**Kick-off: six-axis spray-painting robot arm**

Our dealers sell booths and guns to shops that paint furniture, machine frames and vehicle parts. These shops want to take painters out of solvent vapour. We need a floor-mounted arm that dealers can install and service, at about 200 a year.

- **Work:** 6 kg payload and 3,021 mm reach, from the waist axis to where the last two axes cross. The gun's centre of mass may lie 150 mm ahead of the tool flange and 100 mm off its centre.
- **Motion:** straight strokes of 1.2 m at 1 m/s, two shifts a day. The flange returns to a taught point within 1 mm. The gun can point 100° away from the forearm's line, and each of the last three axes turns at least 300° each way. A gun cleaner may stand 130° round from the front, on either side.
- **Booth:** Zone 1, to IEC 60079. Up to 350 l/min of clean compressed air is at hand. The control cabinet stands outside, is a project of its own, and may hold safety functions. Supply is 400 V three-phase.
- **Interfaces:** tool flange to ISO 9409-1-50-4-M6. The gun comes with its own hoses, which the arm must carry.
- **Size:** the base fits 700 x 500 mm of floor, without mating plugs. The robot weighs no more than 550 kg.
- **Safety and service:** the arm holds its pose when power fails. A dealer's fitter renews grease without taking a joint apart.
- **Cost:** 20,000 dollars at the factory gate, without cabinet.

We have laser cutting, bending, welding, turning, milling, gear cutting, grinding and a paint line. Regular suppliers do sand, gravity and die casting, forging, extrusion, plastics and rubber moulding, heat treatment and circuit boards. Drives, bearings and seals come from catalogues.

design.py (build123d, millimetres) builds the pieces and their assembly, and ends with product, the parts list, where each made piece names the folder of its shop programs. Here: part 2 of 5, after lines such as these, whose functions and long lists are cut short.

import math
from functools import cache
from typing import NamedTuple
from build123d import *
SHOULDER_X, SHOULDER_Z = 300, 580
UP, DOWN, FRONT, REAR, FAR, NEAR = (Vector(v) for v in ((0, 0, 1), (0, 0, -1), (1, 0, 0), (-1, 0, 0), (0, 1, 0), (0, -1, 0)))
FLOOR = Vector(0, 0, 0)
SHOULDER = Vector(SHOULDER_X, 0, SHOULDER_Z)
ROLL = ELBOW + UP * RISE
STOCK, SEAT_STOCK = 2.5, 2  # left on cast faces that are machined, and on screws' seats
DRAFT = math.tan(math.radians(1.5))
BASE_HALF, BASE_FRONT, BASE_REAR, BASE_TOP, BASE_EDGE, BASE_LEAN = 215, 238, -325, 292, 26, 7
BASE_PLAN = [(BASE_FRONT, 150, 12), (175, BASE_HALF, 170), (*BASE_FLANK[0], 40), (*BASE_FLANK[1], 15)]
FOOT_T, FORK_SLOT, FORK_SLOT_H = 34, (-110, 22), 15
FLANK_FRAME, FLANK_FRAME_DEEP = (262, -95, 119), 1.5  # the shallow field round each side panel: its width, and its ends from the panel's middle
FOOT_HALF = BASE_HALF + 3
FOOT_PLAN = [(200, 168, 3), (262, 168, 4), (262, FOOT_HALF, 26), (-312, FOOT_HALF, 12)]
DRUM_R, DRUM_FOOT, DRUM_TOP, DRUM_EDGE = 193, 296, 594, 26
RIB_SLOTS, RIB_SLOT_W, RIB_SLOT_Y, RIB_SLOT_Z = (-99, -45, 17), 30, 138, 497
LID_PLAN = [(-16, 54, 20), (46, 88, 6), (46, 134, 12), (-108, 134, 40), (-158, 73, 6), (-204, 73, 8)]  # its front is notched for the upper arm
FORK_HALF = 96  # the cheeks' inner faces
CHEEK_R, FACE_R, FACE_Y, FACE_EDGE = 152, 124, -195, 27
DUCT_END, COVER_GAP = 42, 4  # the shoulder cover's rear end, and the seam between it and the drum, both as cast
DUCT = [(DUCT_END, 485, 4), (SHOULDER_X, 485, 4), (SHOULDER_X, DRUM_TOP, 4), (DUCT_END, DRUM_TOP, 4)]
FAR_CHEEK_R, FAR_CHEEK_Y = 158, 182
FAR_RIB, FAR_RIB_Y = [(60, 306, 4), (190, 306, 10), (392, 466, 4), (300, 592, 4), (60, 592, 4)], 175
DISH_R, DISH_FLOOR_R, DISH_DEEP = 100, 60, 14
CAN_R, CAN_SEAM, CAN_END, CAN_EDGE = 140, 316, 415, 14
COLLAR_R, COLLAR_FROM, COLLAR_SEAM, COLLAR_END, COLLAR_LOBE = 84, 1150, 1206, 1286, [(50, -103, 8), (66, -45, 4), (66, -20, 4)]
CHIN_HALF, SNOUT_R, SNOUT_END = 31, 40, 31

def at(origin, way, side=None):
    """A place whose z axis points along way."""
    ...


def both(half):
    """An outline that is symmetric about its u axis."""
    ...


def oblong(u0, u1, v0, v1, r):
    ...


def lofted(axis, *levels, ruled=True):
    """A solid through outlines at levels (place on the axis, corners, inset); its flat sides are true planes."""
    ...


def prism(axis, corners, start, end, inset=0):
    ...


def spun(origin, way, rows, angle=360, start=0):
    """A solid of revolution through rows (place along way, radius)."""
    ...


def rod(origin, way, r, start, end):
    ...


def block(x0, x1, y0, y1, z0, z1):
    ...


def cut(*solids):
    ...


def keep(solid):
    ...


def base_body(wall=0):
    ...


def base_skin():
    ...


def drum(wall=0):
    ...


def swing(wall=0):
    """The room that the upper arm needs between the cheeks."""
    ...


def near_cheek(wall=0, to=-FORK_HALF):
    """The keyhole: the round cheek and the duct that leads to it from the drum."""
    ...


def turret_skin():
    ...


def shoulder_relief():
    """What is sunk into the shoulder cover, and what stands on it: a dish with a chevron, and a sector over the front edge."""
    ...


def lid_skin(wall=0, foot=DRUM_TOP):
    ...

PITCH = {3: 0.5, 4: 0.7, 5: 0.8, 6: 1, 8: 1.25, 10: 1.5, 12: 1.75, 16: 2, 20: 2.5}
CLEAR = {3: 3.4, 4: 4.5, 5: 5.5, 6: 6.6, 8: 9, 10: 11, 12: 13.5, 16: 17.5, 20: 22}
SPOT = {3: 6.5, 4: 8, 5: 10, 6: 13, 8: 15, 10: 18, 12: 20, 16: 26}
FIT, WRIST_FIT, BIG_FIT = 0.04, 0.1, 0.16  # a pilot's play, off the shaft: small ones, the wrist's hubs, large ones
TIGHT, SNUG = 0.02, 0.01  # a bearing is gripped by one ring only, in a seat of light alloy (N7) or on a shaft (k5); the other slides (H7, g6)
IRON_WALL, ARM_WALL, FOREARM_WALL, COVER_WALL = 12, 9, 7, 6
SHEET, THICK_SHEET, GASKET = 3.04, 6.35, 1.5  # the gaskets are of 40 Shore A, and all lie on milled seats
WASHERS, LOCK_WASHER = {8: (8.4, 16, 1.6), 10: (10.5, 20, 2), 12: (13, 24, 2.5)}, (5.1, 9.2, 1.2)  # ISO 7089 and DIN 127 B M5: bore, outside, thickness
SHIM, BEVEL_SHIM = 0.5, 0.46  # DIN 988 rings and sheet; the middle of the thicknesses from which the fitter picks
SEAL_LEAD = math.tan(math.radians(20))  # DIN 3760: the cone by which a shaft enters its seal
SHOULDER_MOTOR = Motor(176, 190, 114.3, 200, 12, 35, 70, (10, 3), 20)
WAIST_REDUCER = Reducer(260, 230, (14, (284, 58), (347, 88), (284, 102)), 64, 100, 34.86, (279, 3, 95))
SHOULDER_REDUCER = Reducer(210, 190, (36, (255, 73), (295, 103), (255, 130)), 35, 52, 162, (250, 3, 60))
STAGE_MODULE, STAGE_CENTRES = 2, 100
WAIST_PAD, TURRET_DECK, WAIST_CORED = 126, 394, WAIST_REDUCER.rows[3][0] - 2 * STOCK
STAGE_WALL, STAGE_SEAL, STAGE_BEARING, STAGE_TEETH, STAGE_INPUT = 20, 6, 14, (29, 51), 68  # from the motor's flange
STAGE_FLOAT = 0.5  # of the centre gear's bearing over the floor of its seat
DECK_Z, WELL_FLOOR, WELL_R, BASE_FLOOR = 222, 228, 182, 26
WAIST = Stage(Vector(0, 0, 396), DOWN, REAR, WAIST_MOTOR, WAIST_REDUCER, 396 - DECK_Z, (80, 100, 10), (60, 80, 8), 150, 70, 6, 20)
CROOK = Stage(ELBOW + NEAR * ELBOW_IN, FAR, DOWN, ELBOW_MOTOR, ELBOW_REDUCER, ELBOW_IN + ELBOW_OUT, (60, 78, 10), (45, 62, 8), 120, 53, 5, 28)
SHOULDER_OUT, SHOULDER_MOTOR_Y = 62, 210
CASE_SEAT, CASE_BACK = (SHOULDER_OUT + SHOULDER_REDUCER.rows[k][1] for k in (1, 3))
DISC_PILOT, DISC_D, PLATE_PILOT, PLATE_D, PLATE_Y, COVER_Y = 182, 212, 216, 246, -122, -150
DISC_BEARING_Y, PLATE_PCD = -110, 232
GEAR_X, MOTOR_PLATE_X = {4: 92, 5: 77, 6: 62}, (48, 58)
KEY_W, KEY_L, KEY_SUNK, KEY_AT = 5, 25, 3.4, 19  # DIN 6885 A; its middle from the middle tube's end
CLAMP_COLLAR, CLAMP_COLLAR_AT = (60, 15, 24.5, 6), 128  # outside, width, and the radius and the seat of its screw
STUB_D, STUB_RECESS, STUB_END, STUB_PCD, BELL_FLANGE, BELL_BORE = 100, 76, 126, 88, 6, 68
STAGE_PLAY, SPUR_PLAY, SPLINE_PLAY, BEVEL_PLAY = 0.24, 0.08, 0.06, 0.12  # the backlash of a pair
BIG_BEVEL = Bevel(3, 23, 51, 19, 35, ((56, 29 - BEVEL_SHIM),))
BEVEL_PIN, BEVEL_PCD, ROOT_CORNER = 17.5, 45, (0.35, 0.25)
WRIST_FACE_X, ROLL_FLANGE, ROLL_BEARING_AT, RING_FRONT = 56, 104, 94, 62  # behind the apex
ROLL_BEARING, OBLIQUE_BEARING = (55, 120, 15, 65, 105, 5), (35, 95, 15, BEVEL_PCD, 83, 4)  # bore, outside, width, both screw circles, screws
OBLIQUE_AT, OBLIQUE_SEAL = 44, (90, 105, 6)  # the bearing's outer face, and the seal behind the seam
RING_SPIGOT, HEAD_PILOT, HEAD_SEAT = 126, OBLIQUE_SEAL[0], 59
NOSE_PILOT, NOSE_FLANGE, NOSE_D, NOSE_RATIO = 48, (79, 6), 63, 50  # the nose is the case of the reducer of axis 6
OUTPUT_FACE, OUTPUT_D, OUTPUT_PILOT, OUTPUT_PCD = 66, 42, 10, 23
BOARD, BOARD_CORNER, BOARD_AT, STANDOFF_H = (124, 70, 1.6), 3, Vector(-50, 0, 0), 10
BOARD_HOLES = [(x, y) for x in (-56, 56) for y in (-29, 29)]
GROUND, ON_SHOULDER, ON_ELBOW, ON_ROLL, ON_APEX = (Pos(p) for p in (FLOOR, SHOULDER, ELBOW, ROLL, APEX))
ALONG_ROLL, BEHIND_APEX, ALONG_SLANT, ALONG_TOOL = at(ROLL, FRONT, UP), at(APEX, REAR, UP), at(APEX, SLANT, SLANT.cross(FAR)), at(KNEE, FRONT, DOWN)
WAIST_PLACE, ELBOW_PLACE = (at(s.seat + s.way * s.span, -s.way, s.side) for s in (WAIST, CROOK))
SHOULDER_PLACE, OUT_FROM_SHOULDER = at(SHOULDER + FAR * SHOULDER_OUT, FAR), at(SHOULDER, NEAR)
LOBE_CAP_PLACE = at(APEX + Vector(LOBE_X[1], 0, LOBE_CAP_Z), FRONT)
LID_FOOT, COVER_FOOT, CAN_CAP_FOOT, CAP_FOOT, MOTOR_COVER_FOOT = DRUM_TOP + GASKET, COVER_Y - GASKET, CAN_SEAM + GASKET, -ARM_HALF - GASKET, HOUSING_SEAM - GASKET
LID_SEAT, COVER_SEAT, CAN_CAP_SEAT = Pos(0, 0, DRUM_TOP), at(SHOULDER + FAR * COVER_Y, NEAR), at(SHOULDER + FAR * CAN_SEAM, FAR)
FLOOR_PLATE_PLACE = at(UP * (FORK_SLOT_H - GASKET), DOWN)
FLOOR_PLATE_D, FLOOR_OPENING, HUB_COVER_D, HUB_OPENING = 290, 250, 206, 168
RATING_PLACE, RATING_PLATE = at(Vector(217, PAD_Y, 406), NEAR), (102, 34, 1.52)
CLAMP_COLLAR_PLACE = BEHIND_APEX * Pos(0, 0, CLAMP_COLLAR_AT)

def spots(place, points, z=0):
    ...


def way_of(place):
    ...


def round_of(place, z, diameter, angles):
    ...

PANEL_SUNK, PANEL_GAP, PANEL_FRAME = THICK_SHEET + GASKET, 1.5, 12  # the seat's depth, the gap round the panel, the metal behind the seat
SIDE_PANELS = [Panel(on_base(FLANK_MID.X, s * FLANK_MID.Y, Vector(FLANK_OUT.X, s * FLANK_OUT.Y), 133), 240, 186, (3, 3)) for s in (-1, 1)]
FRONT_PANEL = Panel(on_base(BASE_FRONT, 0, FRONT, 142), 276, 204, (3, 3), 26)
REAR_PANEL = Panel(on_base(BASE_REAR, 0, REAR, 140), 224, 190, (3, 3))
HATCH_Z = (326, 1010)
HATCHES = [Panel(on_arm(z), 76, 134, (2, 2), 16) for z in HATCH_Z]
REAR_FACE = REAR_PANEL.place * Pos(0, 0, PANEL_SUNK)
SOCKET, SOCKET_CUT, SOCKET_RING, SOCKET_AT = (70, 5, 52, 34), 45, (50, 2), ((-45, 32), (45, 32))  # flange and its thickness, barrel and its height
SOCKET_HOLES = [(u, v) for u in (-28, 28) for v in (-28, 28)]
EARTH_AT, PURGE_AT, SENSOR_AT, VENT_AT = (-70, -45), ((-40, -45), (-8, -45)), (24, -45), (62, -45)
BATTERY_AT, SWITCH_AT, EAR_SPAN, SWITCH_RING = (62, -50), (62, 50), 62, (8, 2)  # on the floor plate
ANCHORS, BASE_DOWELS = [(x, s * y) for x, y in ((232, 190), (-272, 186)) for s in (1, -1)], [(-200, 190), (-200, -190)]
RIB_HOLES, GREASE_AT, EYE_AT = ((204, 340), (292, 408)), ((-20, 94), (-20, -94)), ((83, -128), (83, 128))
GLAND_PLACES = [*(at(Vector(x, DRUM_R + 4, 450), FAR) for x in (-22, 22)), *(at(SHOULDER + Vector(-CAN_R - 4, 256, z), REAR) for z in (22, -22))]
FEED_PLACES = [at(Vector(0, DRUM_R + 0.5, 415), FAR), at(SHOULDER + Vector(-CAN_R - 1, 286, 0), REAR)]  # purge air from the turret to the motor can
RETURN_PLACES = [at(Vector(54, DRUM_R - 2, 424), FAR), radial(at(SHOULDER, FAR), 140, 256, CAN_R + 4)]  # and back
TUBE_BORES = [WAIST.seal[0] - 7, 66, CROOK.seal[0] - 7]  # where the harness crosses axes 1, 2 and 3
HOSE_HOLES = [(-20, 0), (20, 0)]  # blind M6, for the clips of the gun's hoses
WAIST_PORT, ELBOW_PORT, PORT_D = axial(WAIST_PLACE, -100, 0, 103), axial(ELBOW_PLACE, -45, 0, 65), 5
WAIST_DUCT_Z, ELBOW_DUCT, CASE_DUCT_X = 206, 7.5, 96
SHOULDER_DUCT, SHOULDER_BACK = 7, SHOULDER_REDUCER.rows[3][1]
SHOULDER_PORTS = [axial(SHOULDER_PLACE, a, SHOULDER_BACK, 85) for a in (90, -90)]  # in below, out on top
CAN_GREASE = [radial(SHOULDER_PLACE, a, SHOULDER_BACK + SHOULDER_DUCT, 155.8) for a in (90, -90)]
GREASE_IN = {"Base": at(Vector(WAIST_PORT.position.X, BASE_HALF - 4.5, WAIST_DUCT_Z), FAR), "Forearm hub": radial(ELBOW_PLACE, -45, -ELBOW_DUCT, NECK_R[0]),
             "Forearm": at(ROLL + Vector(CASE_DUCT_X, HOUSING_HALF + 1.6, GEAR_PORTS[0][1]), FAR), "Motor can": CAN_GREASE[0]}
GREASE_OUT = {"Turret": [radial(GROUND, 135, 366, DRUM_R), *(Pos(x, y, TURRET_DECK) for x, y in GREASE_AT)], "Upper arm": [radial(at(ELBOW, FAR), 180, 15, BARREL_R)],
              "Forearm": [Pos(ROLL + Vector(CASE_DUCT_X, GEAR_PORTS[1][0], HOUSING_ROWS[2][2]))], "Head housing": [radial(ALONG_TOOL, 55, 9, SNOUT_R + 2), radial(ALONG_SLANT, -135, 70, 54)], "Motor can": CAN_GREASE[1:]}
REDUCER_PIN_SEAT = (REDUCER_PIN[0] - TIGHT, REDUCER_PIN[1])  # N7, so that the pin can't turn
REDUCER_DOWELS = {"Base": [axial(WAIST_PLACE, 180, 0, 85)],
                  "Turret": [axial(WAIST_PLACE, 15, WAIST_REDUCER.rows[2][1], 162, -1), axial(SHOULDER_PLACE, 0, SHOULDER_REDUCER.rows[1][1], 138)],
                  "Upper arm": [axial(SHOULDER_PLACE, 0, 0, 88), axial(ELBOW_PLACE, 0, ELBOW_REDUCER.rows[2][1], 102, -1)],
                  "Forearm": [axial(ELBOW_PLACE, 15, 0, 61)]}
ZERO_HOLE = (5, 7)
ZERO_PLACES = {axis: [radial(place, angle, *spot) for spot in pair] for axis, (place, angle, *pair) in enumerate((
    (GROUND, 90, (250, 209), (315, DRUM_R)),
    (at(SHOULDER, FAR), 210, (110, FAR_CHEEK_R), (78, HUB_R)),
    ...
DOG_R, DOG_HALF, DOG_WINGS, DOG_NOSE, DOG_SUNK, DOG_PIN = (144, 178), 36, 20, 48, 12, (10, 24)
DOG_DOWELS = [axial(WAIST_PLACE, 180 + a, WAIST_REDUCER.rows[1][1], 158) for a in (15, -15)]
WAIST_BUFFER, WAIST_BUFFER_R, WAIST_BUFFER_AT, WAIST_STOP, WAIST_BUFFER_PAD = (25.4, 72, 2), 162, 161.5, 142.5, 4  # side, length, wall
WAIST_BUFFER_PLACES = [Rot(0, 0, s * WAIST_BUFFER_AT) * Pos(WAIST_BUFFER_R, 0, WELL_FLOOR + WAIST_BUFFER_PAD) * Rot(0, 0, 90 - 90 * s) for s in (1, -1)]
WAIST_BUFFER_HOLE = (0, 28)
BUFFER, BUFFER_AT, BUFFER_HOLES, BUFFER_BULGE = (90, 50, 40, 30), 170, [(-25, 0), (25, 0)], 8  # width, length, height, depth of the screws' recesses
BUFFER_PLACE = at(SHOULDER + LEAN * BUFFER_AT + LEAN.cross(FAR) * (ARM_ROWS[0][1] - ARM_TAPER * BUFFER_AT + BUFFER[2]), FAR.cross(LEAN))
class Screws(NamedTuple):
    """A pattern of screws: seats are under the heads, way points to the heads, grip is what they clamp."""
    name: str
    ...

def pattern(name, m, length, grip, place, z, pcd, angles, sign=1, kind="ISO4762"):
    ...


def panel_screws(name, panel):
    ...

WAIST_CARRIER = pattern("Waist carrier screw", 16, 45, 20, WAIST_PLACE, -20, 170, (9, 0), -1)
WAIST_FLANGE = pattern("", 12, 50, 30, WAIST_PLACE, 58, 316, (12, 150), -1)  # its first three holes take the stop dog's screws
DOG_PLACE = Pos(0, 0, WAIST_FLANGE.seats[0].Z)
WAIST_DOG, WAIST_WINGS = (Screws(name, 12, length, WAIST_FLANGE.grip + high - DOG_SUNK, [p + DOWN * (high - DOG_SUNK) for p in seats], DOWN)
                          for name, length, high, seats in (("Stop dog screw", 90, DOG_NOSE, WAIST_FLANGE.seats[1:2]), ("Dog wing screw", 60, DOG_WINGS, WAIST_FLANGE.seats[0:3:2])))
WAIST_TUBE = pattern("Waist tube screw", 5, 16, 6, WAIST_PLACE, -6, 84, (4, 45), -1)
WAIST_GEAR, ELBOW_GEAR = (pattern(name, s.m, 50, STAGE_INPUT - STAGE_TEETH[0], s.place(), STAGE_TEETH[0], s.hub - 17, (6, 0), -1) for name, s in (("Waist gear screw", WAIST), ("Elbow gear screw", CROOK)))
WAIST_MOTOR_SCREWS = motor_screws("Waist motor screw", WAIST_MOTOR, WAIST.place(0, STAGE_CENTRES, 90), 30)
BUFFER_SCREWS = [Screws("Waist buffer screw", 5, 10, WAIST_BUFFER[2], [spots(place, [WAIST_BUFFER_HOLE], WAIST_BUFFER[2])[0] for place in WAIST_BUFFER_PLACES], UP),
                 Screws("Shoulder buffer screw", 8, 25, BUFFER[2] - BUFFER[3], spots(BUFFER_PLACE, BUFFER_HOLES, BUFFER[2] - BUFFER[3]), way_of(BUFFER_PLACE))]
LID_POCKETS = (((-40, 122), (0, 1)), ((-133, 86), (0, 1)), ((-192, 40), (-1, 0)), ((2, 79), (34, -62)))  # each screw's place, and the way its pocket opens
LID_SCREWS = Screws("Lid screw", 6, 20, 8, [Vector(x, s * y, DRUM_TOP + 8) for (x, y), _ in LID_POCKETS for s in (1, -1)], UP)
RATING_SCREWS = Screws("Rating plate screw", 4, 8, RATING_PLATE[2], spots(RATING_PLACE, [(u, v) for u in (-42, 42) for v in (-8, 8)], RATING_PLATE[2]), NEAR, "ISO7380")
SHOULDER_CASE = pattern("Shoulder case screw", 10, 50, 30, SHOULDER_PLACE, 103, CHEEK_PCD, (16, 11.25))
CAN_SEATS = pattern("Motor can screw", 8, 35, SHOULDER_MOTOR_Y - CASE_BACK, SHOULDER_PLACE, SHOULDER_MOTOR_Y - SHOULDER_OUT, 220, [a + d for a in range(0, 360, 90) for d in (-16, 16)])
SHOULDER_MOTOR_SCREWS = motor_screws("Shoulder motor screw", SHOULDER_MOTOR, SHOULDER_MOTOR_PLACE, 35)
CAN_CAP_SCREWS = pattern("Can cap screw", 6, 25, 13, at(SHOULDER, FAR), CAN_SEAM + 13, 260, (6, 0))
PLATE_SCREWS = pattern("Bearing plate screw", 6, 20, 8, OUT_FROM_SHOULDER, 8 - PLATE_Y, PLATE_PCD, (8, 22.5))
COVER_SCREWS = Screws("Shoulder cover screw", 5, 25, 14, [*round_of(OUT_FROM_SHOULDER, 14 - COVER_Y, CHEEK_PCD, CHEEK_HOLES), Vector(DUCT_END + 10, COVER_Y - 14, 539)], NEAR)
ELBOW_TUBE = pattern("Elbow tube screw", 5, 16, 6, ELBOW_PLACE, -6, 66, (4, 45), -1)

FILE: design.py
COLLAR_SCREWS = Screws("Collar screw", 5, 40, 29, [*round_of(ALONG_ROLL, COLLAR_SEAM + 29, 149, [25, -25, 80, -80]), ROLL + Vector(COLLAR_SEAM + 29, 0, -92)], FRONT)
COLLAR_LOW_SCREWS = pattern("Collar side screw", 5, 20, 9, ALONG_ROLL, COLLAR_SEAM + 9, 149, [128, -128])
COLLAR_DOWELS = round_of(ALONG_ROLL, COLLAR_SEAM, 149, [52, -52])
COLLAR_SLOT = (8, 6, 9)  # length, width, depth: the collar takes one dowel in a hole, and the other in a slot that points at it
RING_SCREWS = pattern("Collar ring screw", 5, 30, 18.5, ALONG_ROLL, COLLAR_END + 18.5, 152, [52, -52, 104, -104, 153, -153])
ROLL_OUTER = pattern("Roll bearing screw", 5, 20, 9.6, BEHIND_APEX, ROLL_BEARING_AT + 9.6, ROLL_BEARING[4], (8, 22.5))
ROLL_INNER = pattern("Roll hub screw", 5, 30, 23, BEHIND_APEX, ROLL_BEARING_AT + 23, ROLL_BEARING[3], (8, 22.5))
BELL_SCREWS = pattern("Outer flange screw", 5, 16, BELL_FLANGE, BEHIND_APEX, STUB_END + BELL_FLANGE, STUB_PCD, (6, 0))
CLAMP_SCREW = Screws("Clamp collar screw", 6, 16, CLAMP_COLLAR[3] + 1, spots(CLAMP_COLLAR_PLACE, [CLAMP_COLLAR[2:]], CLAMP_COLLAR[1] / 2), Plane(CLAMP_COLLAR_PLACE).y_dir)
WRIST_SCREWS = pattern("Wrist housing screw", 4, 12, 3.6, BEHIND_APEX, WRIST_FACE_X + 3.6, 91, (8, 22.5))
SLEEVE_SCREWS = pattern("Sleeve gear screw", 4, 14, 6 + BEVEL_SHIM, BEHIND_APEX, 35, BEVEL_PCD, (8, 22.5))
OBLIQUE_OUTER = pattern("Oblique bearing screw", 4, 18, 10.6, ALONG_SLANT, OBLIQUE_AT - 4.4, OBLIQUE_BEARING[4], [45 * k for k in range(8) if k != 4])
# Two of the eight screws in the large bevel hold it and its shim on the bearing before that goes in; their heads clock the hub.
OBLIQUE_GEAR = pattern("Oblique gear screw", 4, 25, OBLIQUE_AT - BIG_BEVEL.hub[0][1], ALONG_SLANT, OBLIQUE_AT, BEVEL_PCD, (2, 22.5))
OBLIQUE_INNER = pattern("Oblique hub screw", 4, 35, HEAD_SEAT - 4.4 - BIG_BEVEL.hub[0][1], ALONG_SLANT, HEAD_SEAT - 4.4, BEVEL_PCD, [22.5 + 45 * k for k in range(8) if k % 4])
HEAD_SCREWS = pattern("Head screw", 4, 14, 7, ALONG_SLANT, HEAD_SEAT + 7, 80, [78, -78, 116, -116])
NOSE_SCREWS = pattern("Nose screw", 4, 14, NOSE_FLANGE[1], ALONG_TOOL, SNOUT_END + NOSE_FLANGE[1], 71, (6, 30))
FLANGE_SCREWS = pattern("Tool flange screw", 4, 12, 3.8, ALONG_TOOL, OUTPUT_FACE + 3.8, OUTPUT_PCD, (6, 30))
LOBE_CAP_SCREWS = pattern("Lobe cap screw", 4, 12, 3.6, LOBE_CAP_PLACE, 3.6, 68, (4, 45))
PANEL_SCREWS = [panel_screws(n, p) for n, p in zip(("Near panel screw", "Far panel screw", "Front panel screw", "Rear panel screw"), (*SIDE_PANELS, FRONT_PANEL, REAR_PANEL))]
HATCH_SCREWS = panel_screws("Hatch screw", HATCHES[0])._replace(seats=[p for h in HATCHES for p in panel_screws("", h).seats])
FLOOR_SCREWS = pattern("Floor plate screw", 5, 16, THICK_SHEET + GASKET, FLOOR_PLATE_PLACE, THICK_SHEET, 270, (8, 22.5), kind="ISO7380")
SOCKET_SCREWS = Screws("Socket screw", 4, 12, SOCKET[1], spots(REAR_FACE, [(a + u, b + v) for a, b in SOCKET_AT for u, v in SOCKET_HOLES], SOCKET[1]), way_of(REAR_FACE))
INSIDE_FLOOR = Pos(0, 0, FORK_SLOT_H - GASKET)
# Earth screws on seats that are kept bare of paint. The last is outside, on the far rear foot, for the booth's bonding conductor (IEC 60079-0)
EARTH_PLACES = [REAR_FACE * Pos(*EARTH_AT, -THICK_SHEET) * Rot(180, 0, -90), WAIST_PLACE * Rot(0, 0, 20) * Pos(85, 0, -WAIST_CARRIER.grip - SEAT_STOCK) * Rot(180, 0, 0),
                INSIDE_FLOOR * Pos(-20, 90) * Rot(0, 0, 180), at(Vector(FOOT_PLAN[-1][0] - 3, 180, FOOT_T / 2), way_of(REAR_FACE), FAR)]
TERMINAL_T, EARTH_BOSS_R = 1, 9
EARTH_GRIP = TERMINAL_T + LOCK_WASHER[2]
EARTH_SCREWS = [Screws(f"{name} earth screw", 5, 8, EARTH_GRIP, spots(place, [(0, 0)], EARTH_GRIP), way_of(place)) for name, place in zip(("Plate", "Base", "Floor", "Outside"), EARTH_PLACES)]
BOARD_PLACE = INSIDE_FLOOR * Pos(BOARD_AT + UP * STANDOFF_H) * Rot(0, 0, -90)
BOARD_SCREWS = Screws("Board screw", 3, 6, BOARD[2], spots(BOARD_PLACE, BOARD_HOLES, BOARD[2]), UP)
EAR_SCREWS = Screws("Ear screw", 4, 8, 2.5, spots(INSIDE_FLOOR, [(x + s * EAR_SPAN / 2, y) for x, y in (BATTERY_AT, SWITCH_AT) for s in (1, -1)], 2.5), UP)

CLAMP_T, CLIP_T, CLIP_REACH = 12, 1, 9  # a rubber block and the steel band round it; from the block to the band's screw


class Clip(NamedTuple):
    """A band that holds a rubber block, with the harness in it, on a seat."""
    name: str
    centre: Vector
    way: Vector  # from the seat to the screw's head
    leg: Vector
    d: float = 48

    @property
    def place(self):
        return at(self.centre, self.leg.cross(self.way), self.leg)

    @property
    def screws(self):
        return Screws(self.name, 5, 10, 2 * CLIP_T, [self.centre + self.leg * (self.d / 2 + CLIP_REACH) - self.way * (self.d / 2 - CLIP_T)], self.way)


# The harness is held midway between the joints, and twists freely from one clip to the next
CLIPS = [Clip("Base clip screw", Vector(-190, 0, 120), NEAR, DOWN), Clip("Turret clip screw", Vector(12, -128, 428), UP, FAR),
         *(Clip(name, SHOULDER + Vector(-47, -28, z), FRONT, FAR) for name, z in zip(("Lower clip screw", "Upper clip screw"), HATCH_Z)),
         Clip("Plate clip screw", ROLL + Vector(MOTOR_PLATE_X[0] - 15, 48, 2), REAR, UP, 28)]
CLIP_SCREWS = [clip.screws for clip in CLIPS]


# ---------------------------------------------------------------- machined features; each is noted in CUTS for the shop's programs
CUTS = []


def local(points, way, home):
    back = home.inverse()
    return [(back * Pos(p)).position for p in points], way_of(back * at(FLOOR, way))


def milled(room, way, free=False):
    """A flat floor seen from way; free: the cutter may run over the outline."""
    CUTS.append(dict(kind="pocket", room=room, way=way, free=free))
    cut(room)


def bored(origin, way, d, floor, top, cored=0, lead=0.8):
    """A round seat from top down to floor, with a lead-in; cored: the hole that is there before."""
    CUTS.append(dict(kind="bore", at=origin, way=way, d=d, floor=floor, top=top, cored=cored, lead=lead))
    cut(spun(origin, way, [(floor, d / 2), (top - lead, d / 2), (top, d / 2 + lead), (top + 0.01, d / 2 + lead)] if lead else [(floor, d / 2), (top, d / 2)]))


def drilled(points, way, d, depth, ream=False, flat=False, what=""):
    """Holes from the points inward."""
    CUTS.append(dict(kind="hole", points=points, way=way, d=d, depth=depth, ream=ream, flat=flat, what=what))
    cut(*[spun(p, way, [*([] if flat else [(-depth - 0.3 * d, 0)]), (-depth, d / 2), (0.01, d / 2)]) for p in points])


def threaded(points, way, m, depth, pitch=None, what="", deep=0):
    pitch = pitch or PITCH[m]
    core, deep = round(m - pitch, 1), deep or depth + 2 * pitch
    CUTS.append(dict(kind="thread", points=points, way=way, m=m, pitch=pitch, depth=depth, d=core, deep=deep, what=what))
    cut(*[spun(p, way, [(-deep - 0.3 * core, 0), (-deep, core / 2), (-depth, core / 2), (-depth, m / 2), (0.01, m / 2)]) for p in points])


def tap_depth(screws):
    return math.ceil(screws.length - screws.grip + 1.5 * PITCH[screws.m])


def tapped_for(screws, home=GROUND, depth=None):
    points, way = local([p - screws.way * screws.grip for p in screws.seats], screws.way, home)
    threaded(points, way, screws.m, depth or tap_depth(screws), what=screws.name)


def cleared_for(screws, home=GROUND, sunk=0, spot=None):
    """Clearance holes, with seats that are sunk or spot-faced."""
    points, way = local(screws.seats, screws.way, home)
    if sunk:
        drilled([p + way * sunk for p in points], way, spot or SPOT[screws.m], sunk, flat=True, what=screws.name)
    drilled(points, way, CLEAR[screws.m], screws.grip + 0.5, what=screws.name)


def dowelled(places, home, pin, sign=1):
    """Reamed holes for half of each pin: in the piece that holds it, or with sign -1 in the other."""
    for place in places:
        drilled(*local([place.position], way_of(place) * sign, home), pin[0], pin[1] / 2 + 1, ream=True, what="dowel")


def zeroed(home, *places):
    for place in places:
        drilled(*local([place.position], way_of(place), home), *ZERO_HOLE, ream=True, what="zeroing pin")


def hose_fixings(home, *places):
    for place in places:
        threaded(*local(spots(place, HOSE_HOLES), way_of(place), home), 6, 10, what="hose clip")


def greased(place, home, deep, m=8, pitch=1):
    """A fitting's thread, whose core hole runs on as a passage."""
    threaded(*local([place.position], way_of(place), home), m, 13, pitch, "grease fitting", deep)


def ported(place, home, deep, sign=1):
    """A grease passage across a joint face."""
    drilled(*local([place.position], way_of(place) * sign, home), PORT_D, deep, what="grease port")


def clip_seat(clip, deep, reach=0, wide=20):
    """The cast boss under a clip; on a thin wall it is no wider than the band."""
    plan = oblong(-8, clip.d / 2 + CLIP_REACH + 9 + reach, -wide / 2, wide / 2, 4)
    return lofted("z", (-deep, plan, -deep * DRAFT), (0, plan)).moved(at(clip.centre - clip.way * (clip.d / 2 + CLIP_T), clip.way, clip.leg))


def bosses(screws, home, r, deep):
    points, way = local([p - screws.way * screws.grip for p in screws.seats], screws.way, home)
    return [rod(p, way, r, -deep, STOCK + 2) for p in points]


def pockets(screws, home, outs, half, high, wall=0, inward=None):
    """The cast grooves in which the heads lie, each open toward its out; with wall, the metal behind them."""
    points, way = local(screws.seats, screws.way, home)
    inward = inward or half
    groove, foot = oblong(-inward - wall, 45, -half - wall, half + wall, min(half, inward) - 1.5 + wall), -screws.grip - 8 if wall else SEAT_STOCK
    return [lofted("z", (foot, groove), (high, groove, -(high - foot) * DRAFT / 1.4)).moved(at(p, way, out.normalized())) for p, out in zip(points, outs)]


def outward(screws, centre):
    return [(p - centre) - screws.way * (p - centre).dot(screws.way) for p in screws.seats]


def turned(start, outside, inside=(), edge=0.5, grooves=()):
    """A turned body along z from start; outside and inside are steps (diameter, up to z, length of a cone that leads to it), grooves (diameter, from, to). Edges are broken."""
    def side(steps, first):
        points, z = [], start
        for d, to, *cone in steps:
            taper = cone[0] if cone else 1.5 * bool(points and abs(points[-1][0] - d / 2) < 0.6)  # a small step is a lead-in
            points, z = points + [(d / 2, z + taper)] * (z + taper < to - 0.01) + [(d / 2, to)], to
        return points or [(0, start), (0, first)]
    raw = side(outside, None) + side(inside, outside[-1][1])[::-1]
    profile = []
    for a, b, c in zip(raw[-1:] + raw, raw, raw[1:] + raw[:1]):
        come, go = Vector(b) - Vector(a), Vector(c) - Vector(b)
        size = min(edge, 0.4 * come.length, 0.4 * go.length)
        sharp = b[0] == 0 or come.normalized().cross(go.normalized()).Z < 0.5 or size < 0.15
        profile += [b] if sharp else [(v.X, v.Y) for v in (Vector(b) - come.normalized() * size, Vector(b) + go.normalized() * size)]
    lathed(profile, grooves)


def seal_land(d, tip, end):
    """The steps of a shaft that ends in a lead-in for its seal."""
    cone = round((d - tip) / 2 / SEAL_LEAD, 1)
    return [(d, end - cone), (tip, end, cone)]


def lathed(profile, grooves=()):
    CUTS.append(dict(kind="turn", profile=profile, grooves=grooves))
    with BuildSketch(Plane.XZ) as section:
        Polygon(*profile, align=None)
        for d, z0, z1 in grooves:
            with Locations((d / 2, z0)):
                Rectangle(20, z1 - z0, align=Align.MIN, mode=Mode.SUBTRACT)
    revolve(section.sketch, Axis.Z)


def half_gap(module, teeth, r, backlash=0):
    """Half the angle of the gap between involute teeth of 20 degrees, at radius r."""
    pitch_r = module * teeth / 2
    involute = lambda v: math.tan(a := math.acos(min(pitch_r * math.cos(math.radians(20)) / v, 1))) - a
    return (math.pi * module + 2 * backlash) / 4 / pitch_r + involute(r) - involute(pitch_r)


def hobbed(module, teeth, z0, z1, backlash):
    """Teeth that are thinned by backlash, with a gap on +x."""
    pitch_r = module * teeth / 2
    CUTS.append(dict(kind="hob", module=module, teeth=teeth, z=(z0, z1), backlash=backlash))
    base, root, tip = pitch_r * math.cos(math.radians(20)), pitch_r - 1.25 * module, pitch_r + module + 0.2
    half = lambda r: half_gap(module, teeth, r, backlash)
    low = max(base, root + 0.35 * module)
    flank = [(r, half(r)) for r in (low + (tip - low) * (k / 4) ** 1.4 for k in range(5))]
    spot = lambda r, a: Vector(r * math.cos(a), r * math.sin(a), z0 - 0.01)
    foot = half(low) - 0.38 * module / root
    sides = [[Edge.make_spline([spot(r, s * a) for r, a in flank]), Edge.make_three_point_arc(spot(low, s * half(low)), spot(root + 0.1 * module, s * (half(low) - 0.13 * module / root)), spot(root, s * foot))] for s in (1, -1)]
    lines = [Edge.make_line(spot(root, foot), spot(root, -foot)), Edge.make_line(spot(tip, half(tip)), spot(tip, -half(tip)))]
    gap = Solid.extrude(Face(Wire(sides[0] + sides[1] + lines)), UP * (z1 - z0 + 0.02))
    cut(*[gap.rotate(Axis.Z, 360 * k / teeth) for k in range(teeth)])


def broached(d, width, depth, z0, z1):
    """A hub's keyway to DIN 6885, on +x."""
    CUTS.append(dict(kind="broach", section={"type": "keyway", "w": width, "to": round(d / 2 + depth, 3)}, z=(z0, z1)))
    cut(block(0, d / 2 + depth, -width / 2, width / 2, z0, z1))

def splined(module, teeth, bore, z0, z1):
    """Inner involute teeth, with a tooth on +x."""
    low, root = bore / 2 - 0.05, module * (teeth + 2.4) / 2
    flank = [(r, half_gap(module, teeth, r)) for r in (low, low + 0.35 * (root - low), root)]
    spot = lambda r, a: Vector(r * math.cos(a), r * math.sin(a), z0 - 0.01)
    flanks = [[spot(r, 2 * math.pi * k / teeth + s * a) for r, a in flank[::s]] for k in range(teeth) for s in (-1, 1)]
    CUTS.append(dict(kind="broach", section={"type": "polygon", "outline": [[round(p.X, 3), round(p.Y, 3)] for points in flanks for p in points]}, z=(z0, z1)))
    edges = [e for a, b in zip(flanks, flanks[1:] + flanks[:1]) for e in (Edge.make_three_point_arc(*a), Edge.make_line(a[2], b[0]))]
    cut(Solid.extrude(Face(Wire(edges)), UP * (z1 - z0 + 0.02)))


def stadium(length, width):
    """A face with round ends, along x."""
    a, r = (length - width) / 2, width / 2
    ends = [[Vector(s * a, -s * r), Vector(s * (a + r), 0), Vector(s * a, s * r)] for s in (1, -1)]
    return Face(Wire([e for p, q in zip(ends, ends[::-1]) for e in (Edge.make_three_point_arc(*p), Edge.make_line(p[2], q[0]))]))


def key_slot(r, z, depth, length=KEY_L, wide=KEY_W - 0.03):
    """A slot for a parallel key, on +x, about z; a shaft's (P9) grips the key."""
    return Solid.extrude(stadium(length, wide), UP * (depth + 0.5)).moved(at(Vector(r - depth, 0, z), FRONT, UP))


# ---------------------------------------------------------------- base
def window(panel, deep):
    inner = oblong(panel.rim - panel.w / 2, panel.w / 2 - panel.rim, panel.rim - panel.h / 2, panel.h / 2 - panel.rim, 10)
    return prism("z", inner, -deep, STOCK + 0.5).moved(panel.place)


def over_panel(panel, z0, z1, margin):
    return prism("z", oblong(-panel.w / 2, panel.w / 2, -panel.h / 2, panel.h / 2, 5), z0, z1, -margin).moved(panel.place)


def recess(panel):
    """As cast, with stock on the seat."""
    return over_panel(panel, STOCK, PANEL_SUNK + 6, PANEL_GAP + 0.5)


def frame(panel):
    return over_panel(panel, -PANEL_FRAME, 0, 8)


def seat_for(panel, home):
    milled(over_panel(panel, 0, STOCK + 0.5, PANEL_GAP).moved(home.inverse()), way_of(panel.place))


BASE_PANELS = (*SIDE_PANELS, FRONT_PANEL, REAR_PANEL)
# Rows of screws hold the base by ledges in three of its windows while the seats are milled
HOLDING_PITCH, HOLDING_SUNK, HOLDING_LEDGE = 15, 5, 14
HOLDING_ROWS = [(panel, side * (panel.w / 2 - panel.rim), [low + k * HOLDING_PITCH for k in range(count)])
                for panel, side, low, count in ((SIDE_PANELS[0], -1, -35, 6), (SIDE_PANELS[1], 1, -35, 6), (REAR_PANEL, -1, -45, 4), (REAR_PANEL, 1, -45, 4))]
HOLDING_HOLES = [spots(panel.place, [(u - math.copysign(HOLDING_LEDGE / 2, u), v) for v in heights], -HOLDING_SUNK) for panel, u, heights in HOLDING_ROWS]


def stop_wedge(r0, r1, z0, z1, turn):
    """What lies between two planes at plus and minus turn to the x axis, each set in by half a buffer's length."""
    half = lambda r: r * math.tan(math.radians(turn)) - WAIST_BUFFER[1] / 2 / math.cos(math.radians(turn))
    return prism("z", [(r0, -half(r0), 2), (r1, -half(r1), 2), (r1, half(r1), 2), (r0, half(r0), 2)], z0, z1)


@cache
def base_casting():
    deck = WAIST_CARRIER.seats[0].Z
    with BuildPart() as room:
        add(base_body(IRON_WALL))
        cut(block(-400, 400, -400, 400, -1, BASE_FLOOR), block(-70, 120, -400, 400, deck + 8, 400))
        cut(spun(FLOOR, UP, [(deck - SEAT_STOCK, 108), (deck + 8, 122), (deck + 8, WELL_R + 4), (deck + 16, WELL_R + IRON_WALL), (400, WELL_R + IRON_WALL)]))
        cut(clip_seat(CLIPS[0], 14, CLIP_SCREWS[0].seats[0].Z - BASE_FLOOR), rod(GREASE_IN["Base"].position, NEAR, 14, 2, 120))
        cut(*[frame(panel) for panel in BASE_PANELS])
    with BuildPart() as base:
        add(base_skin())
        add([Solid.extrude(f, DOWN * STOCK) for f in base_skin().faces().filter_by(Plane.XY).group_by(Axis.Z)[0]])
        cut(lofted("z", (-5, both(BASE_PLAN), 16), (FORK_SLOT_H, both(BASE_PLAN), 19)), *[spun(Vector(x, y), UP, [(-5, 16), (FORK_SLOT_H - 1, 14)]) for x, y in BASE_DOWELS])
        add([rod(FLOOR, UP, FLOOR_PLATE_D / 2 + 1, FORK_SLOT_H - STOCK, FORK_SLOT_H + 1), rod(EARTH_PLACES[3].position, way_of(EARTH_PLACES[3]), EARTH_BOSS_R, -5, STOCK)])
        cut(room.part)
        cut(spun(FLOOR, UP, [(0, FLOOR_OPENING / 2), (60, FLOOR_OPENING / 2), (60, 52), (DECK_Z + STOCK, 52), (DECK_Z + STOCK, WAIST_REDUCER.carrier / 2 - STOCK), (WELL_FLOOR, WAIST_REDUCER.carrier / 2 - STOCK), (WELL_FLOOR, WELL_R - 3), (WELL_FLOOR + 3, WELL_R), (BASE_TOP + 1, WELL_R)]))
        add(stop_wedge(DOG_R[0] + 1, WELL_R + 4, WELL_FLOOR - 1, WELL_FLOOR + WAIST_BUFFER_PAD + WAIST_BUFFER[0], 180 - WAIST_BUFFER_AT).rotate(Axis.Z, 180))  # the lug between the buffers
        add([prism("z", oblong(-11, 11, WAIST_BUFFER_HOLE[1] - 8, WAIST_BUFFER[1] / 2 + 4, 3), -WAIST_BUFFER_PAD - 1, 0).moved(place) for place in WAIST_BUFFER_PLACES])
        for panel in BASE_PANELS:
            cut(recess(panel), window(panel, 14))
        add([prism("z", oblong(u - HOLDING_LEDGE, u + HOLDING_LEDGE, v[0] - 10, v[-1] + 10, 5), -PANEL_FRAME, -HOLDING_SUNK).moved(panel.place) for panel, u, v in HOLDING_ROWS])
        wide, low, high = FLANK_FRAME
        cut(*[prism("z", oblong(-wide / 2, wide / 2, low, high, 6), PANEL_SUNK - FLANK_FRAME_DEEP, PANEL_SUNK + 6).moved(panel.place) for panel in SIDE_PANELS])
    return base.part


def make_base():
    with BuildPart() as base:
        add(base_casting())
        drilled([Vector(x, y, FOOT_T) for x, y in BASE_DOWELS], UP, 8, FOOT_T - FORK_SLOT_H + 2, ream=True)
        milled(prism("z", oblong(BASE_REAR - 2, 264, -FOOT_HALF - 1, FOOT_HALF + 1, 5), -STOCK - 0.5, 0), DOWN, free=True)
        drilled([Vector(x, y) for x, y in ANCHORS], DOWN, CLEAR[20], FOOT_T + 0.5)
        bored(FLOOR, UP, WAIST_REDUCER.carrier, DECK_Z, WELL_FLOOR, cored=104)
        cleared_for(WAIST_CARRIER, sunk=SEAT_STOCK)
        milled(rod(FLOOR, UP, FLOOR_PLATE_D / 2 + 3, FORK_SLOT_H - STOCK - 0.5, FORK_SLOT_H), DOWN)
        for (panel, _, _), holes in zip(HOLDING_ROWS, HOLDING_HOLES):
            drilled(holes, way_of(panel.place), CLEAR[6], PANEL_FRAME - HOLDING_SUNK + 1, what="holding screw")
        for panel in BASE_PANELS:
            seat_for(panel, GROUND)
        milled(rod(EARTH_PLACES[3].position, way_of(EARTH_PLACES[3]), EARTH_BOSS_R + 3, 0, STOCK + 0.5), way_of(EARTH_PLACES[3]))
        for screws in (FLOOR_SCREWS, *PANEL_SCREWS):
            tapped_for(screws, depth=14)
        for screws in (BUFFER_SCREWS[0], EARTH_SCREWS[1], EARTH_SCREWS[3], CLIP_SCREWS[0]):
            tapped_for(screws)
        greased(GREASE_IN["Base"], GROUND, round(GREASE_IN["Base"].position.Y - WAIST_PORT.position.Y), *FITTINGS["Waist nipple"][:2])
        ported(WAIST_PORT, GROUND, DECK_Z - WAIST_DUCT_Z)
        dowelled(REDUCER_DOWELS["Base"], GROUND, REDUCER_PIN_SEAT)
        zeroed(GROUND, ZERO_PLACES[1][0])
    return base.part


def sheet(w, h, t, r=5):
    with BuildSketch() as blank:
        Circle(w / 2) if h is None else RectangleRounded(w, h, r)
    extrude(blank.sketch, t)


def lasered(points, d):
    cut(*[rod(Vector(u, v), UP, d / 2, -1, 15) for u, v in points])


def flat(screws, home):
    return [(p.X, p.Y) for p in local(screws.seats, screws.way, home)[0]]


def make_panel(panel):
    with BuildPart() as plate:
        sheet(panel.w, panel.h, THICK_SHEET)
        lasered(panel.holes, CLEAR[5])
    return plate.part


def make_gasket(panel):
    with BuildPart() as gasket:
        sheet(panel.w, panel.h, GASKET)
        cut(window(panel._replace(place=Pos(0, 0, GASKET)), 5))
        lasered(panel.holes, CLEAR[5])
    return gasket.part


def rim_gasket(screws, seat, corners, r):
    """Under a cast cover, whose outline is the corners, a circle of radius r, or both."""
    plan = lambda inset: ([prism("z", corners, 0, GASKET, inset)] if corners else []) + ([rod(FLOOR, UP, r - inset, 0, GASKET)] if r else [])
    holes = flat(screws, seat)
    with BuildPart() as opening:
        add(plan(COVER_WALL + 1.5))
        lasered(holes, 22)
    with BuildPart() as gasket:
        add(plan(0.5))
        cut(opening.solids().sort_by(SortBy.VOLUME)[-1])
        lasered(holes, CLEAR[screws.m])
    return gasket.part


def make_side_panel():
    return make_panel(SIDE_PANELS[0])


def make_front_panel():
    return make_panel(FRONT_PANEL)


def make_hatch():
    return make_panel(HATCHES[0])


def make_side_gasket():
    return make_gasket(SIDE_PANELS[0])


def make_front_gasket():
    return make_gasket(FRONT_PANEL)


def make_rear_gasket():
    return make_gasket(REAR_PANEL)


def make_hatch_gasket():
    return make_gasket(HATCHES[0])


def make_connector_plate():
    home = REAR_PANEL.place * Pos(0, 0, GASKET)
    with BuildPart() as plate:
        add(make_panel(REAR_PANEL))
        lasered(SOCKET_AT, SOCKET_CUT)
        tapped_for(SOCKET_SCREWS, home, 9)
        tapped_for(EARTH_SCREWS[0], home, 9)
        for name, holes in (("Purge union", PURGE_AT), ("Sensor socket", [SENSOR_AT]), ("Relief valve", [VENT_AT])):
            threaded(spots(GROUND, holes, THICK_SHEET), UP, FITTINGS[name][0], 10, FITTINGS[name][1])
    return plate.part


def make_floor_plate():
    with BuildPart() as plate:
        sheet(FLOOR_PLATE_D, None, THICK_SHEET)
        lasered(flat(FLOOR_SCREWS, FLOOR_PLATE_PLACE), CLEAR[5])
        for screws in (EAR_SCREWS, EARTH_SCREWS[2]):
            tapped_for(screws, FLOOR_PLATE_PLACE, 9)
        threaded(*local(spots(BOARD_PLACE, BOARD_HOLES, -STANDOFF_H), UP, FLOOR_PLATE_PLACE), 3, 8)
        drilled(*local(spots(INSIDE_FLOOR, [SWITCH_AT]), UP, FLOOR_PLATE_PLACE), 3, THICK_SHEET + 0.5)  # gives the pressure switch the outside air to compare with
    return plate.part


def ring_gasket(d, opening, screws, place):
    with BuildPart() as gasket:
        sheet(d, None, GASKET)
        lasered([(0, 0)], opening)
        lasered(flat(screws, place), CLEAR[screws.m])
    return gasket.part


def make_floor_gasket():
    return ring_gasket(FLOOR_PLATE_D, FLOOR_OPENING, FLOOR_SCREWS, FLOOR_PLATE_PLACE)


def make_encoder_board():
    with BuildPart() as board:
        sheet(*BOARD, BOARD_CORNER)
        lasered(BOARD_HOLES, 3.2)
    return board.part


# ---------------------------------------------------------------- waist and elbow drives
def centre_gear(stage, screws):
    """Along z from the plane of the motor's flange; it runs in a thin bearing and is screwed to the reducer's input."""
    (d, _, wide), foot = stage.bearing, STAGE_BEARING + STAGE_FLOAT
    with BuildPart() as gear:
        turned(foot + 0.5, [(d + SNUG, foot + wide), (d + 6, STAGE_TEETH[0]), (STAGE_MODULE * (stage.gear + 2), STAGE_TEETH[1]), (stage.hub, STAGE_INPUT)], [(stage.bore, STAGE_INPUT)])
        cleared_for(screws, stage.place())
        hobbed(STAGE_MODULE, stage.gear, *STAGE_TEETH, STAGE_PLAY / 2)
    return gear.part


def make_waist_gear():
    return centre_gear(WAIST, WAIST_GEAR)


def make_elbow_gear():
    return centre_gear(CROOK, ELBOW_GEAR)


STAGE_SET_AT, PINION_HUB = 21, 34


def stage_pinion(stage):
    motor, z0, z1 = stage.motor, STAGE_TEETH[0] - 2, STAGE_TEETH[1] + 2
    with BuildPart() as pinion:
        turned(z0 - 12, [(PINION_HUB, z0), (STAGE_MODULE * (stage.pinion + 2), z1)], [(motor.shaft, z1)])
        threaded([Vector(0, PINION_HUB / 2, STAGE_SET_AT)], FAR, 6, 11)
        broached(motor.shaft, motor.key[0], motor.key[1] + 0.3, z0 - 12, z1)
        hobbed(STAGE_MODULE, stage.pinion, z0, z1, STAGE_PLAY / 2)
    return pinion.part


def make_waist_pinion():
    return stage_pinion(WAIST)


def make_elbow_pinion():
    return stage_pinion(CROOK)


def cable_tube(stage, screws, home, bore, tip):
    """Along z from the reducer carrier's face, through the reducer and into the lip seal."""
    d, pilot, pcd = stage.seal[0], stage.reducer.bore, 2 * (local(screws.seats, screws.way, home)[0][0] - UP * -screws.grip).length
    end = stage.span - 1
    with BuildPart() as tube:
        turned(-screws.grip, [(round(pcd) + 13, 0), (pilot - FIT, 12), *seal_land(d, tip, end)], [(bore, end)], 0.8, [(pilot - 3.2, 4, 6.8)])
        cleared_for(screws, home)
    return tube.part


def make_waist_tube():
    return cable_tube(WAIST, WAIST_TUBE, WAIST_PLACE, TUBE_BORES[0], 55.3)


def make_elbow_tube():
    return cable_tube(CROOK, ELBOW_TUBE, ELBOW_PLACE, TUBE_BORES[2], 41.6)


def cable_clamp(clip, lines):
    """A rubber block, squeezed by its clip: it grips each of the lines in its lane."""
    with BuildPart() as clamp:  # it is slit with a knife to take them; the slits are left out
        sheet(clip.d + 0.6, None, CLAMP_T)
        for name in lines:
            d, r, angle = LANES[name]
            drilled(round_of(GROUND, CLAMP_T, 2 * r, [angle]), UP, d - 0.3, CLAMP_T + 0.5)
    return clamp.part


def make_waist_clamp():
    return cable_clamp(CLIPS[0], LANES)


def make_shoulder_clamp():
    return cable_clamp(CLIPS[2], [*WRIST_LINES, "power 3", "encoder 3"])


def make_elbow_clamp():
    return cable_clamp(CLIPS[4], WRIST_LINES)


@cache
def dog_casting():
    """About axis 1, under the reducer's flange; each flank of its nose meets a buffer flat."""
    sector = lambda low: spun(FLOOR, UP, [(low, DOG_R[1]), (STOCK, DOG_R[1])], 2 * DOG_HALF, -DOG_HALF) - rod(FLOOR, UP, DOG_R[0], low - 1, STOCK + 1)
    with BuildPart() as dog:
        add(sector(-DOG_WINGS))
        add(sector(-DOG_NOSE) & stop_wedge(DOG_R[0] - 8, DOG_R[1] + 5, -DOG_NOSE, 0, WAIST_BUFFER_AT - WAIST_STOP))
    return dog.part


def make_stop_dog():
    with BuildPart() as dog:
        add(dog_casting())
        milled(prism("z", oblong(DOG_R[0] - 30, DOG_R[1] + 2, -105, 105, 5), 0, STOCK + 0.5), UP, free=True)
        for screws in (WAIST_DOG, WAIST_WINGS):
            cleared_for(screws._replace(grip=screws.grip - WAIST_FLANGE.grip + STOCK), DOG_PLACE, sunk=DOG_SUNK)
        dowelled(DOG_DOWELS, DOG_PLACE, (DOG_PIN[0] - TIGHT, DOG_PIN[1]))
    return dog.part


def make_waist_buffer():
    """A length of square tube along y; the cross holes start its first fold."""
    side, length, wall = WAIST_BUFFER
    with BuildPart() as buffer:
        add(prism("y", oblong(-side / 2, side / 2, 0, side, 2 * wall), -length / 2, length / 2))
        cut(prism("y", oblong(wall - side / 2, side / 2 - wall, wall, side - wall, wall), -length, length))
        drilled(spots(GROUND, [WAIST_BUFFER_HOLE], side), UP, SPOT[5], wall + 0.5)
        drilled(spots(GROUND, [WAIST_BUFFER_HOLE]), DOWN, CLEAR[5], wall + 0.5)
        drilled([Vector(side / 2, -length / 4, side / 2)], FRONT, 8, side + 0.5)
    return buffer.part


def stage_cores(stage, home):
    """What is cored out of the wall between a motor and its gears."""
    (centre, motor), way = local([stage.seat, stage.seat + stage.side * STAGE_CENTRES], stage.way, home)
    return [rod(centre, way, stage.seal[0] / 2 + 3, -5, 30), rod(motor, way, stage.pinion_room, -5, 30), rod(centre, way, stage.seal[1] / 2 - STOCK, STAGE_SEAL + STOCK, 30)]


def stage_seats(stage, screws, home, square, corner):
    (centre, motor), way = local([stage.seat, stage.seat + stage.side * STAGE_CENTRES], stage.way, home)
    milled(prism("z", oblong(-square / 2, square / 2, -square / 2, square / 2, corner), -STOCK - 0.5, 0).moved(at(motor, way)), -way)
    bored(motor, -way, stage.motor.pilot, -6, 0, cored=2 * stage.pinion_room)
    bored(centre, way, stage.bearing[1], STAGE_BEARING, STAGE_BEARING + stage.bearing[2] + 1, cored=stage.seal[1] - 2 * STOCK)
    bored(centre, way, stage.seal[1], STAGE_SEAL - 0.5, STAGE_BEARING, cored=stage.seal[0] + 6)
    tapped_for(screws, home, STAGE_WALL + 3)


def stage_boss(stage, home):
    (centre,), way = local([stage.seat], stage.way, home)
    return spun(centre, way, [(10, stage.bearing[1] / 2 + 9), (STAGE_BEARING + stage.bearing[2] + 1, stage.bearing[1] / 2 + 5)])


# ---------------------------------------------------------------- turret
def keyhole(y0, y1, inset=0, lean=0):
    """The shoulder cover's outline, drawn along y."""
    return lofted("y", (y0, DUCT, inset + lean), (y1, DUCT, inset)) + spun(SHOULDER, FAR, [(y0, CHEEK_R - inset - lean), (y1, CHEEK_R - inset)])


def buffer_pocket(wall=0):
    wide, length, high, _ = BUFFER
    return prism("z", oblong(-wide / 2, wide / 2, -length / 2, length / 2, 5), -2 * wall, high, -BUFFER_BULGE - wall).moved(BUFFER_PLACE)


@cache
def turret_casting():
    wall, pad, seat, cored = IRON_WALL, WAIST_PAD / 2, DECK_Z + WAIST_REDUCER.rows[2][1], WAIST_CORED / 2
    with BuildPart() as room:
        add(drum(wall))
        add(prism("z", both(LID_PLAN), DRUM_TOP - 30, DRUM_TOP + 10, 8))
        cut(prism("z", oblong(-pad, pad, -pad, pad, 25), TURRET_DECK - 1, WAIST.seat.Z + STOCK).moved(Pos(WAIST.side * STAGE_CENTRES)))
        cut(block(-300, 300, -300, 300, 0, TURRET_DECK), *[block(RIB_SLOTS[0] - 27, RIB_SLOTS[-1] + 27, y, y + 100, RIB_SLOT_Z - wall, 700) for y in (RIB_SLOT_Y - wall, wall - RIB_SLOT_Y - 100)])
        cut(block(DUCT[0][0] - wall, 200, -200, COVER_Y + wall, DUCT[0][1] - wall, 600), clip_seat(CLIPS[1], 12))  # the first backs the shoulder cover's gasket where its seat cuts into the drum
        add(prism("y", [(u - 90 * (u == SHOULDER_X), v, r + wall) for u, v, r in DUCT], -200, -FORK_HALF - wall, wall + 2) - rod(SHOULDER, FAR, PLATE_D / 2 + 8, PLATE_Y - STOCK, -90))
        cut(swing(wall))
        cut(*bosses(LID_SCREWS, GROUND, 11, 24), *bosses(COVER_SCREWS, GROUND, 9, 22), *[rod(Vector(x, y), UP, 19, DRUM_TOP - 42, 620) for x, y in EYE_AT])
        cut(buffer_pocket(wall))
    with BuildPart() as turret:
        add(turret_skin())
        add([prism("z", both(LID_PLAN), DRUM_TOP - 4, DRUM_TOP + STOCK, 0.5), *[rod(g.position, FAR, 19, -14, 0) for g in GLAND_PLACES[:2]], rod(RETURN_PLACES[0].position, FAR, 14, -18, 0)])
        cut(keyhole(-220, COVER_Y - STOCK, -COVER_GAP))
        cut(room.part)
        cut(spun(FLOOR, UP, [(280, WELL_R - 3), (seat - STOCK, WELL_R - 4), (seat - STOCK, cored), (seat + 36, cored), (seat + 48, DRUM_R - wall - 6), (WAIST.seat.Z - STAGE_WALL, DRUM_R - wall - 6)]) - stage_boss(WAIST, GROUND))
        cut(*stage_cores(WAIST, GROUND))
        pilot, flange = (SHOULDER_REDUCER.rows[k][0] / 2 for k in (1, 2))
        cut(spun(SHOULDER, FAR, [(90, pilot - STOCK), (CASE_SEAT + STOCK, pilot - STOCK), (CASE_SEAT + STOCK, flange + STOCK), (200, flange + STOCK)]))
        cut(spun(SHOULDER, FAR, [(-160, PLATE_D / 2 + 3), (PLATE_Y - STOCK, PLATE_D / 2 + 3), (PLATE_Y - STOCK, PLATE_PILOT / 2 - STOCK), (-90, PLATE_PILOT / 2 - STOCK)]))
        cut(prism("y", FAR_RIB, FORK_HALF + wall, 200, wall) - rod(SHOULDER, FAR, FAR_CHEEK_R + 0.5, 90, 210) - rod(FLOOR, UP, DRUM_R + 0.5, 280, 620))
        cut(buffer_pocket())
    return turret.part

def make_turret():
    seat = DECK_Z + WAIST_REDUCER.rows[2][1]
    with BuildPart() as turret:
        add(turret_casting())
        drilled([Vector(x, FORK_HALF, z) for x, z in RIB_HOLES], NEAR, 6.6, IRON_WALL + 1)  # screws hold the casting on the mill by these, and they drain the rib's hollow
        drilled(round_of(OUT_FROM_SHOULDER, STOCK - PLATE_Y, PLATE_PCD, (8, 22.5)), NEAR, 5, STOCK + 0.5 - PLATE_Y - FORK_HALF)  # right through, to hold it by as well
        threaded([place.position for place in GREASE_OUT["Turret"][1:]], UP, 8, STAGE_WALL + 2, 1)  # likewise, and plugged
        greased(GREASE_OUT["Turret"][0], GROUND, 22)
        bored(FLOOR, DOWN, 2 * WELL_R - 12, -seat, STOCK - seat + 0.5, cored=WAIST_CORED, lead=0)
        bored(FLOOR, DOWN, WAIST_REDUCER.rows[3][0], -seat - 16, -seat, cored=WAIST_CORED, lead=1)
        tapped_for(WAIST_FLANGE, depth=tap_depth(WAIST_DOG))
        stage_seats(WAIST, WAIST_MOTOR_SCREWS, GROUND, WAIST_PAD + 1, 25.5)
        milled(prism("z", both(LID_PLAN), DRUM_TOP, DRUM_TOP + STOCK + 0.5, -1), UP, free=True)
        tapped_for(LID_SCREWS)
        threaded([Vector(x, y, DRUM_TOP) for x, y in EYE_AT], UP, 16, 30)
        milled(rod(SHOULDER, FAR, FAR_CHEEK_R + 1, FAR_CHEEK_Y, FAR_CHEEK_Y + STOCK + 0.5), FAR, free=True)
        bored(SHOULDER, FAR, SHOULDER_REDUCER.rows[2][0] + 2, CASE_SEAT, CASE_SEAT + STOCK + 0.5, cored=250, lead=0)
        bored(SHOULDER, FAR, SHOULDER_REDUCER.rows[1][0], FORK_HALF - 0.5, CASE_SEAT, cored=250, lead=1)
        tapped_for(SHOULDER_CASE)
        milled(keyhole(COVER_Y - STOCK - 0.5, COVER_Y, -COVER_GAP), NEAR)
        bored(SHOULDER, NEAR, PLATE_D + 4, -PLATE_Y, STOCK + 0.5 - PLATE_Y, cored=PLATE_PILOT - 2 * STOCK, lead=0)
        bored(SHOULDER, NEAR, PLATE_PILOT, FORK_HALF - 0.5, -PLATE_Y, cored=PLATE_PILOT - 2 * STOCK)
        for screws in (PLATE_SCREWS, COVER_SCREWS, RATING_SCREWS, BUFFER_SCREWS[1], CLIP_SCREWS[1]):
            tapped_for(screws)
        threaded([g.position for g in GLAND_PLACES[:2]], FAR, 25, 23, 1.5)
        threaded([FEED_PLACES[0].position], FAR, 16, 16, 1)
        threaded([RETURN_PLACES[0].position], FAR, 16, 26, 1)
        dowelled(REDUCER_DOWELS["Turret"], GROUND, REDUCER_PIN_SEAT)
        zeroed(GROUND, ZERO_PLACES[1][1], ZERO_PLACES[2][0])
    return turret.part


@cache
def lid_casting():
    grooves = lambda wall: pockets(LID_SCREWS, GROUND, [Vector(u, s * v) for _, (u, v) in LID_POCKETS for s in (1, -1)], 9, 40, wall, 7.5)
    with BuildPart() as lid:
        add(lid_skin(0, LID_FOOT - STOCK))
        cut(lid_skin(COVER_WALL, DRUM_TOP - 5).cut(*grooves(5)), *grooves(0))
    return lid.part


def make_turret_lid():
    with BuildPart() as lid:
        add(lid_casting())
        milled(prism("z", both(LID_PLAN), LID_FOOT - STOCK - 0.5, LID_FOOT, -1), DOWN, free=True)
        cleared_for(LID_SCREWS, sunk=SEAT_STOCK)
    return lid.part


def make_lid_gasket():
    return rim_gasket(LID_SCREWS, LID_SEAT, both(LID_PLAN), 0)


@cache
def cover_casting():
    dish, chevron, sector = shoulder_relief()
    foot = COVER_FOOT + STOCK
    with BuildPart() as room:
        add(near_cheek(COVER_WALL + 1, foot + 1))
        add(drum(COVER_WALL + 1) & prism("y", DUCT, FACE_Y, foot + 1, COVER_WALL + 1))  # the core follows the corner that runs out into the drum
        cut(spun(SHOULDER, FAR, [(FACE_Y, DISH_R + 18), (FACE_Y + DISH_DEEP + COVER_WALL, DISH_FLOOR_R + 2)]))
        cut(*[rod(p, NEAR, 10, -30, 40) for p in COVER_SCREWS.seats])
    with BuildPart() as cover:
        add(near_cheek(0, -140) + (drum() & block(DUCT[0][0], 300, -300, -140, 470, 600)))
        keep(keyhole(FACE_Y - 10, foot, 0, 1.2))
        cut(dish)
        add([chevron, sector & block(0, 600, -300, foot, 0, 900)])
        cut(room.part)
    return cover.part


def make_shoulder_cover():
    with BuildPart() as cover:
        add(cover_casting())
        milled(keyhole(COVER_FOOT, COVER_FOOT + STOCK + 0.5, -7), FAR, free=True)
        cleared_for(COVER_SCREWS, sunk=38)
    return cover.part


def make_shoulder_gasket():
    return rim_gasket(COVER_SCREWS, COVER_SEAT, [(u - SHOULDER_X, v - SHOULDER_Z, r) for u, v, r in DUCT], CHEEK_R)


def make_rating_plate():
    with BuildPart() as plate:
        sheet(*RATING_PLATE, r=3)
        lasered(flat(RATING_SCREWS, RATING_PLACE), CLEAR[4])
    return plate.part


# ---------------------------------------------------------------- shoulder
CAN_FOOT, CAN_SKIRT = FAR_CHEEK_Y + 1, 156


def can_skin():
    return spun(FLOOR, FAR, [(CAN_FOOT, CAN_SKIRT), (204, CAN_SKIRT - 0.6), (216, CAN_R + 2), (CAN_SEAM + STOCK, CAN_R - 0.5)])


@cache
def can_casting():
    pilot = SHOULDER_REDUCER.rows[3][0] / 2
    with BuildPart() as can:
        add(can_skin())
        add([rod(g.position - SHOULDER, way_of(g), r, -14, 0) for g, r in ((GLAND_PLACES[2], 19), (GLAND_PLACES[3], 19), (RETURN_PLACES[1], 14))])
        cut(spun(FLOOR, FAR, [(170, pilot - STOCK), (CASE_BACK - STOCK, pilot - STOCK), (CASE_BACK - STOCK, 54), (SHOULDER_MOTOR_Y + STOCK, 54), (SHOULDER_MOTOR_Y + STOCK, CAN_R - 12),
                              (SHOULDER_MOTOR_Y + 9, CAN_R - COVER_WALL), (CAN_SEAM - 34, CAN_R - COVER_WALL - 1), (CAN_SEAM - 20, 120), (CAN_SEAM + 5, 120)]))
    return can.part


def make_motor_can():
    with BuildPart() as can:
        add(can_casting())
        bored(FLOOR, NEAR, SHOULDER_REDUCER.rows[3][0], -CASE_BACK, -CAN_FOOT, cored=108)
        milled(rod(FLOOR, FAR, CAN_R + 1, CAN_SEAM, CAN_SEAM + STOCK + 0.5), FAR, free=True)
        bored(FLOOR, FAR, 237, SHOULDER_MOTOR_Y, SHOULDER_MOTOR_Y + STOCK + 0.5, cored=108, lead=0)
        bored(FLOOR, FAR, SHOULDER_MOTOR.pilot, CASE_BACK - 0.5, SHOULDER_MOTOR_Y, cored=108)
        cleared_for(CAN_SEATS, ON_SHOULDER)
        tapped_for(SHOULDER_MOTOR_SCREWS, ON_SHOULDER, 22)
        tapped_for(CAN_CAP_SCREWS, ON_SHOULDER)
        threaded([g.position - SHOULDER for g in GLAND_PLACES[2:]], REAR, 25, 19, 1.5)
        threaded([FEED_PLACES[1].position - SHOULDER], REAR, 10, 19, 1)
        threaded([RETURN_PLACES[1].position - SHOULDER], way_of(RETURN_PLACES[1]), 16, 14, 1)
        for place, port in zip(CAN_GREASE, SHOULDER_PORTS):
            greased(place, ON_SHOULDER, round((place.position - port.position).length) + 2)
            ported(port, ON_SHOULDER, SHOULDER_DUCT, -1)
    return can.part
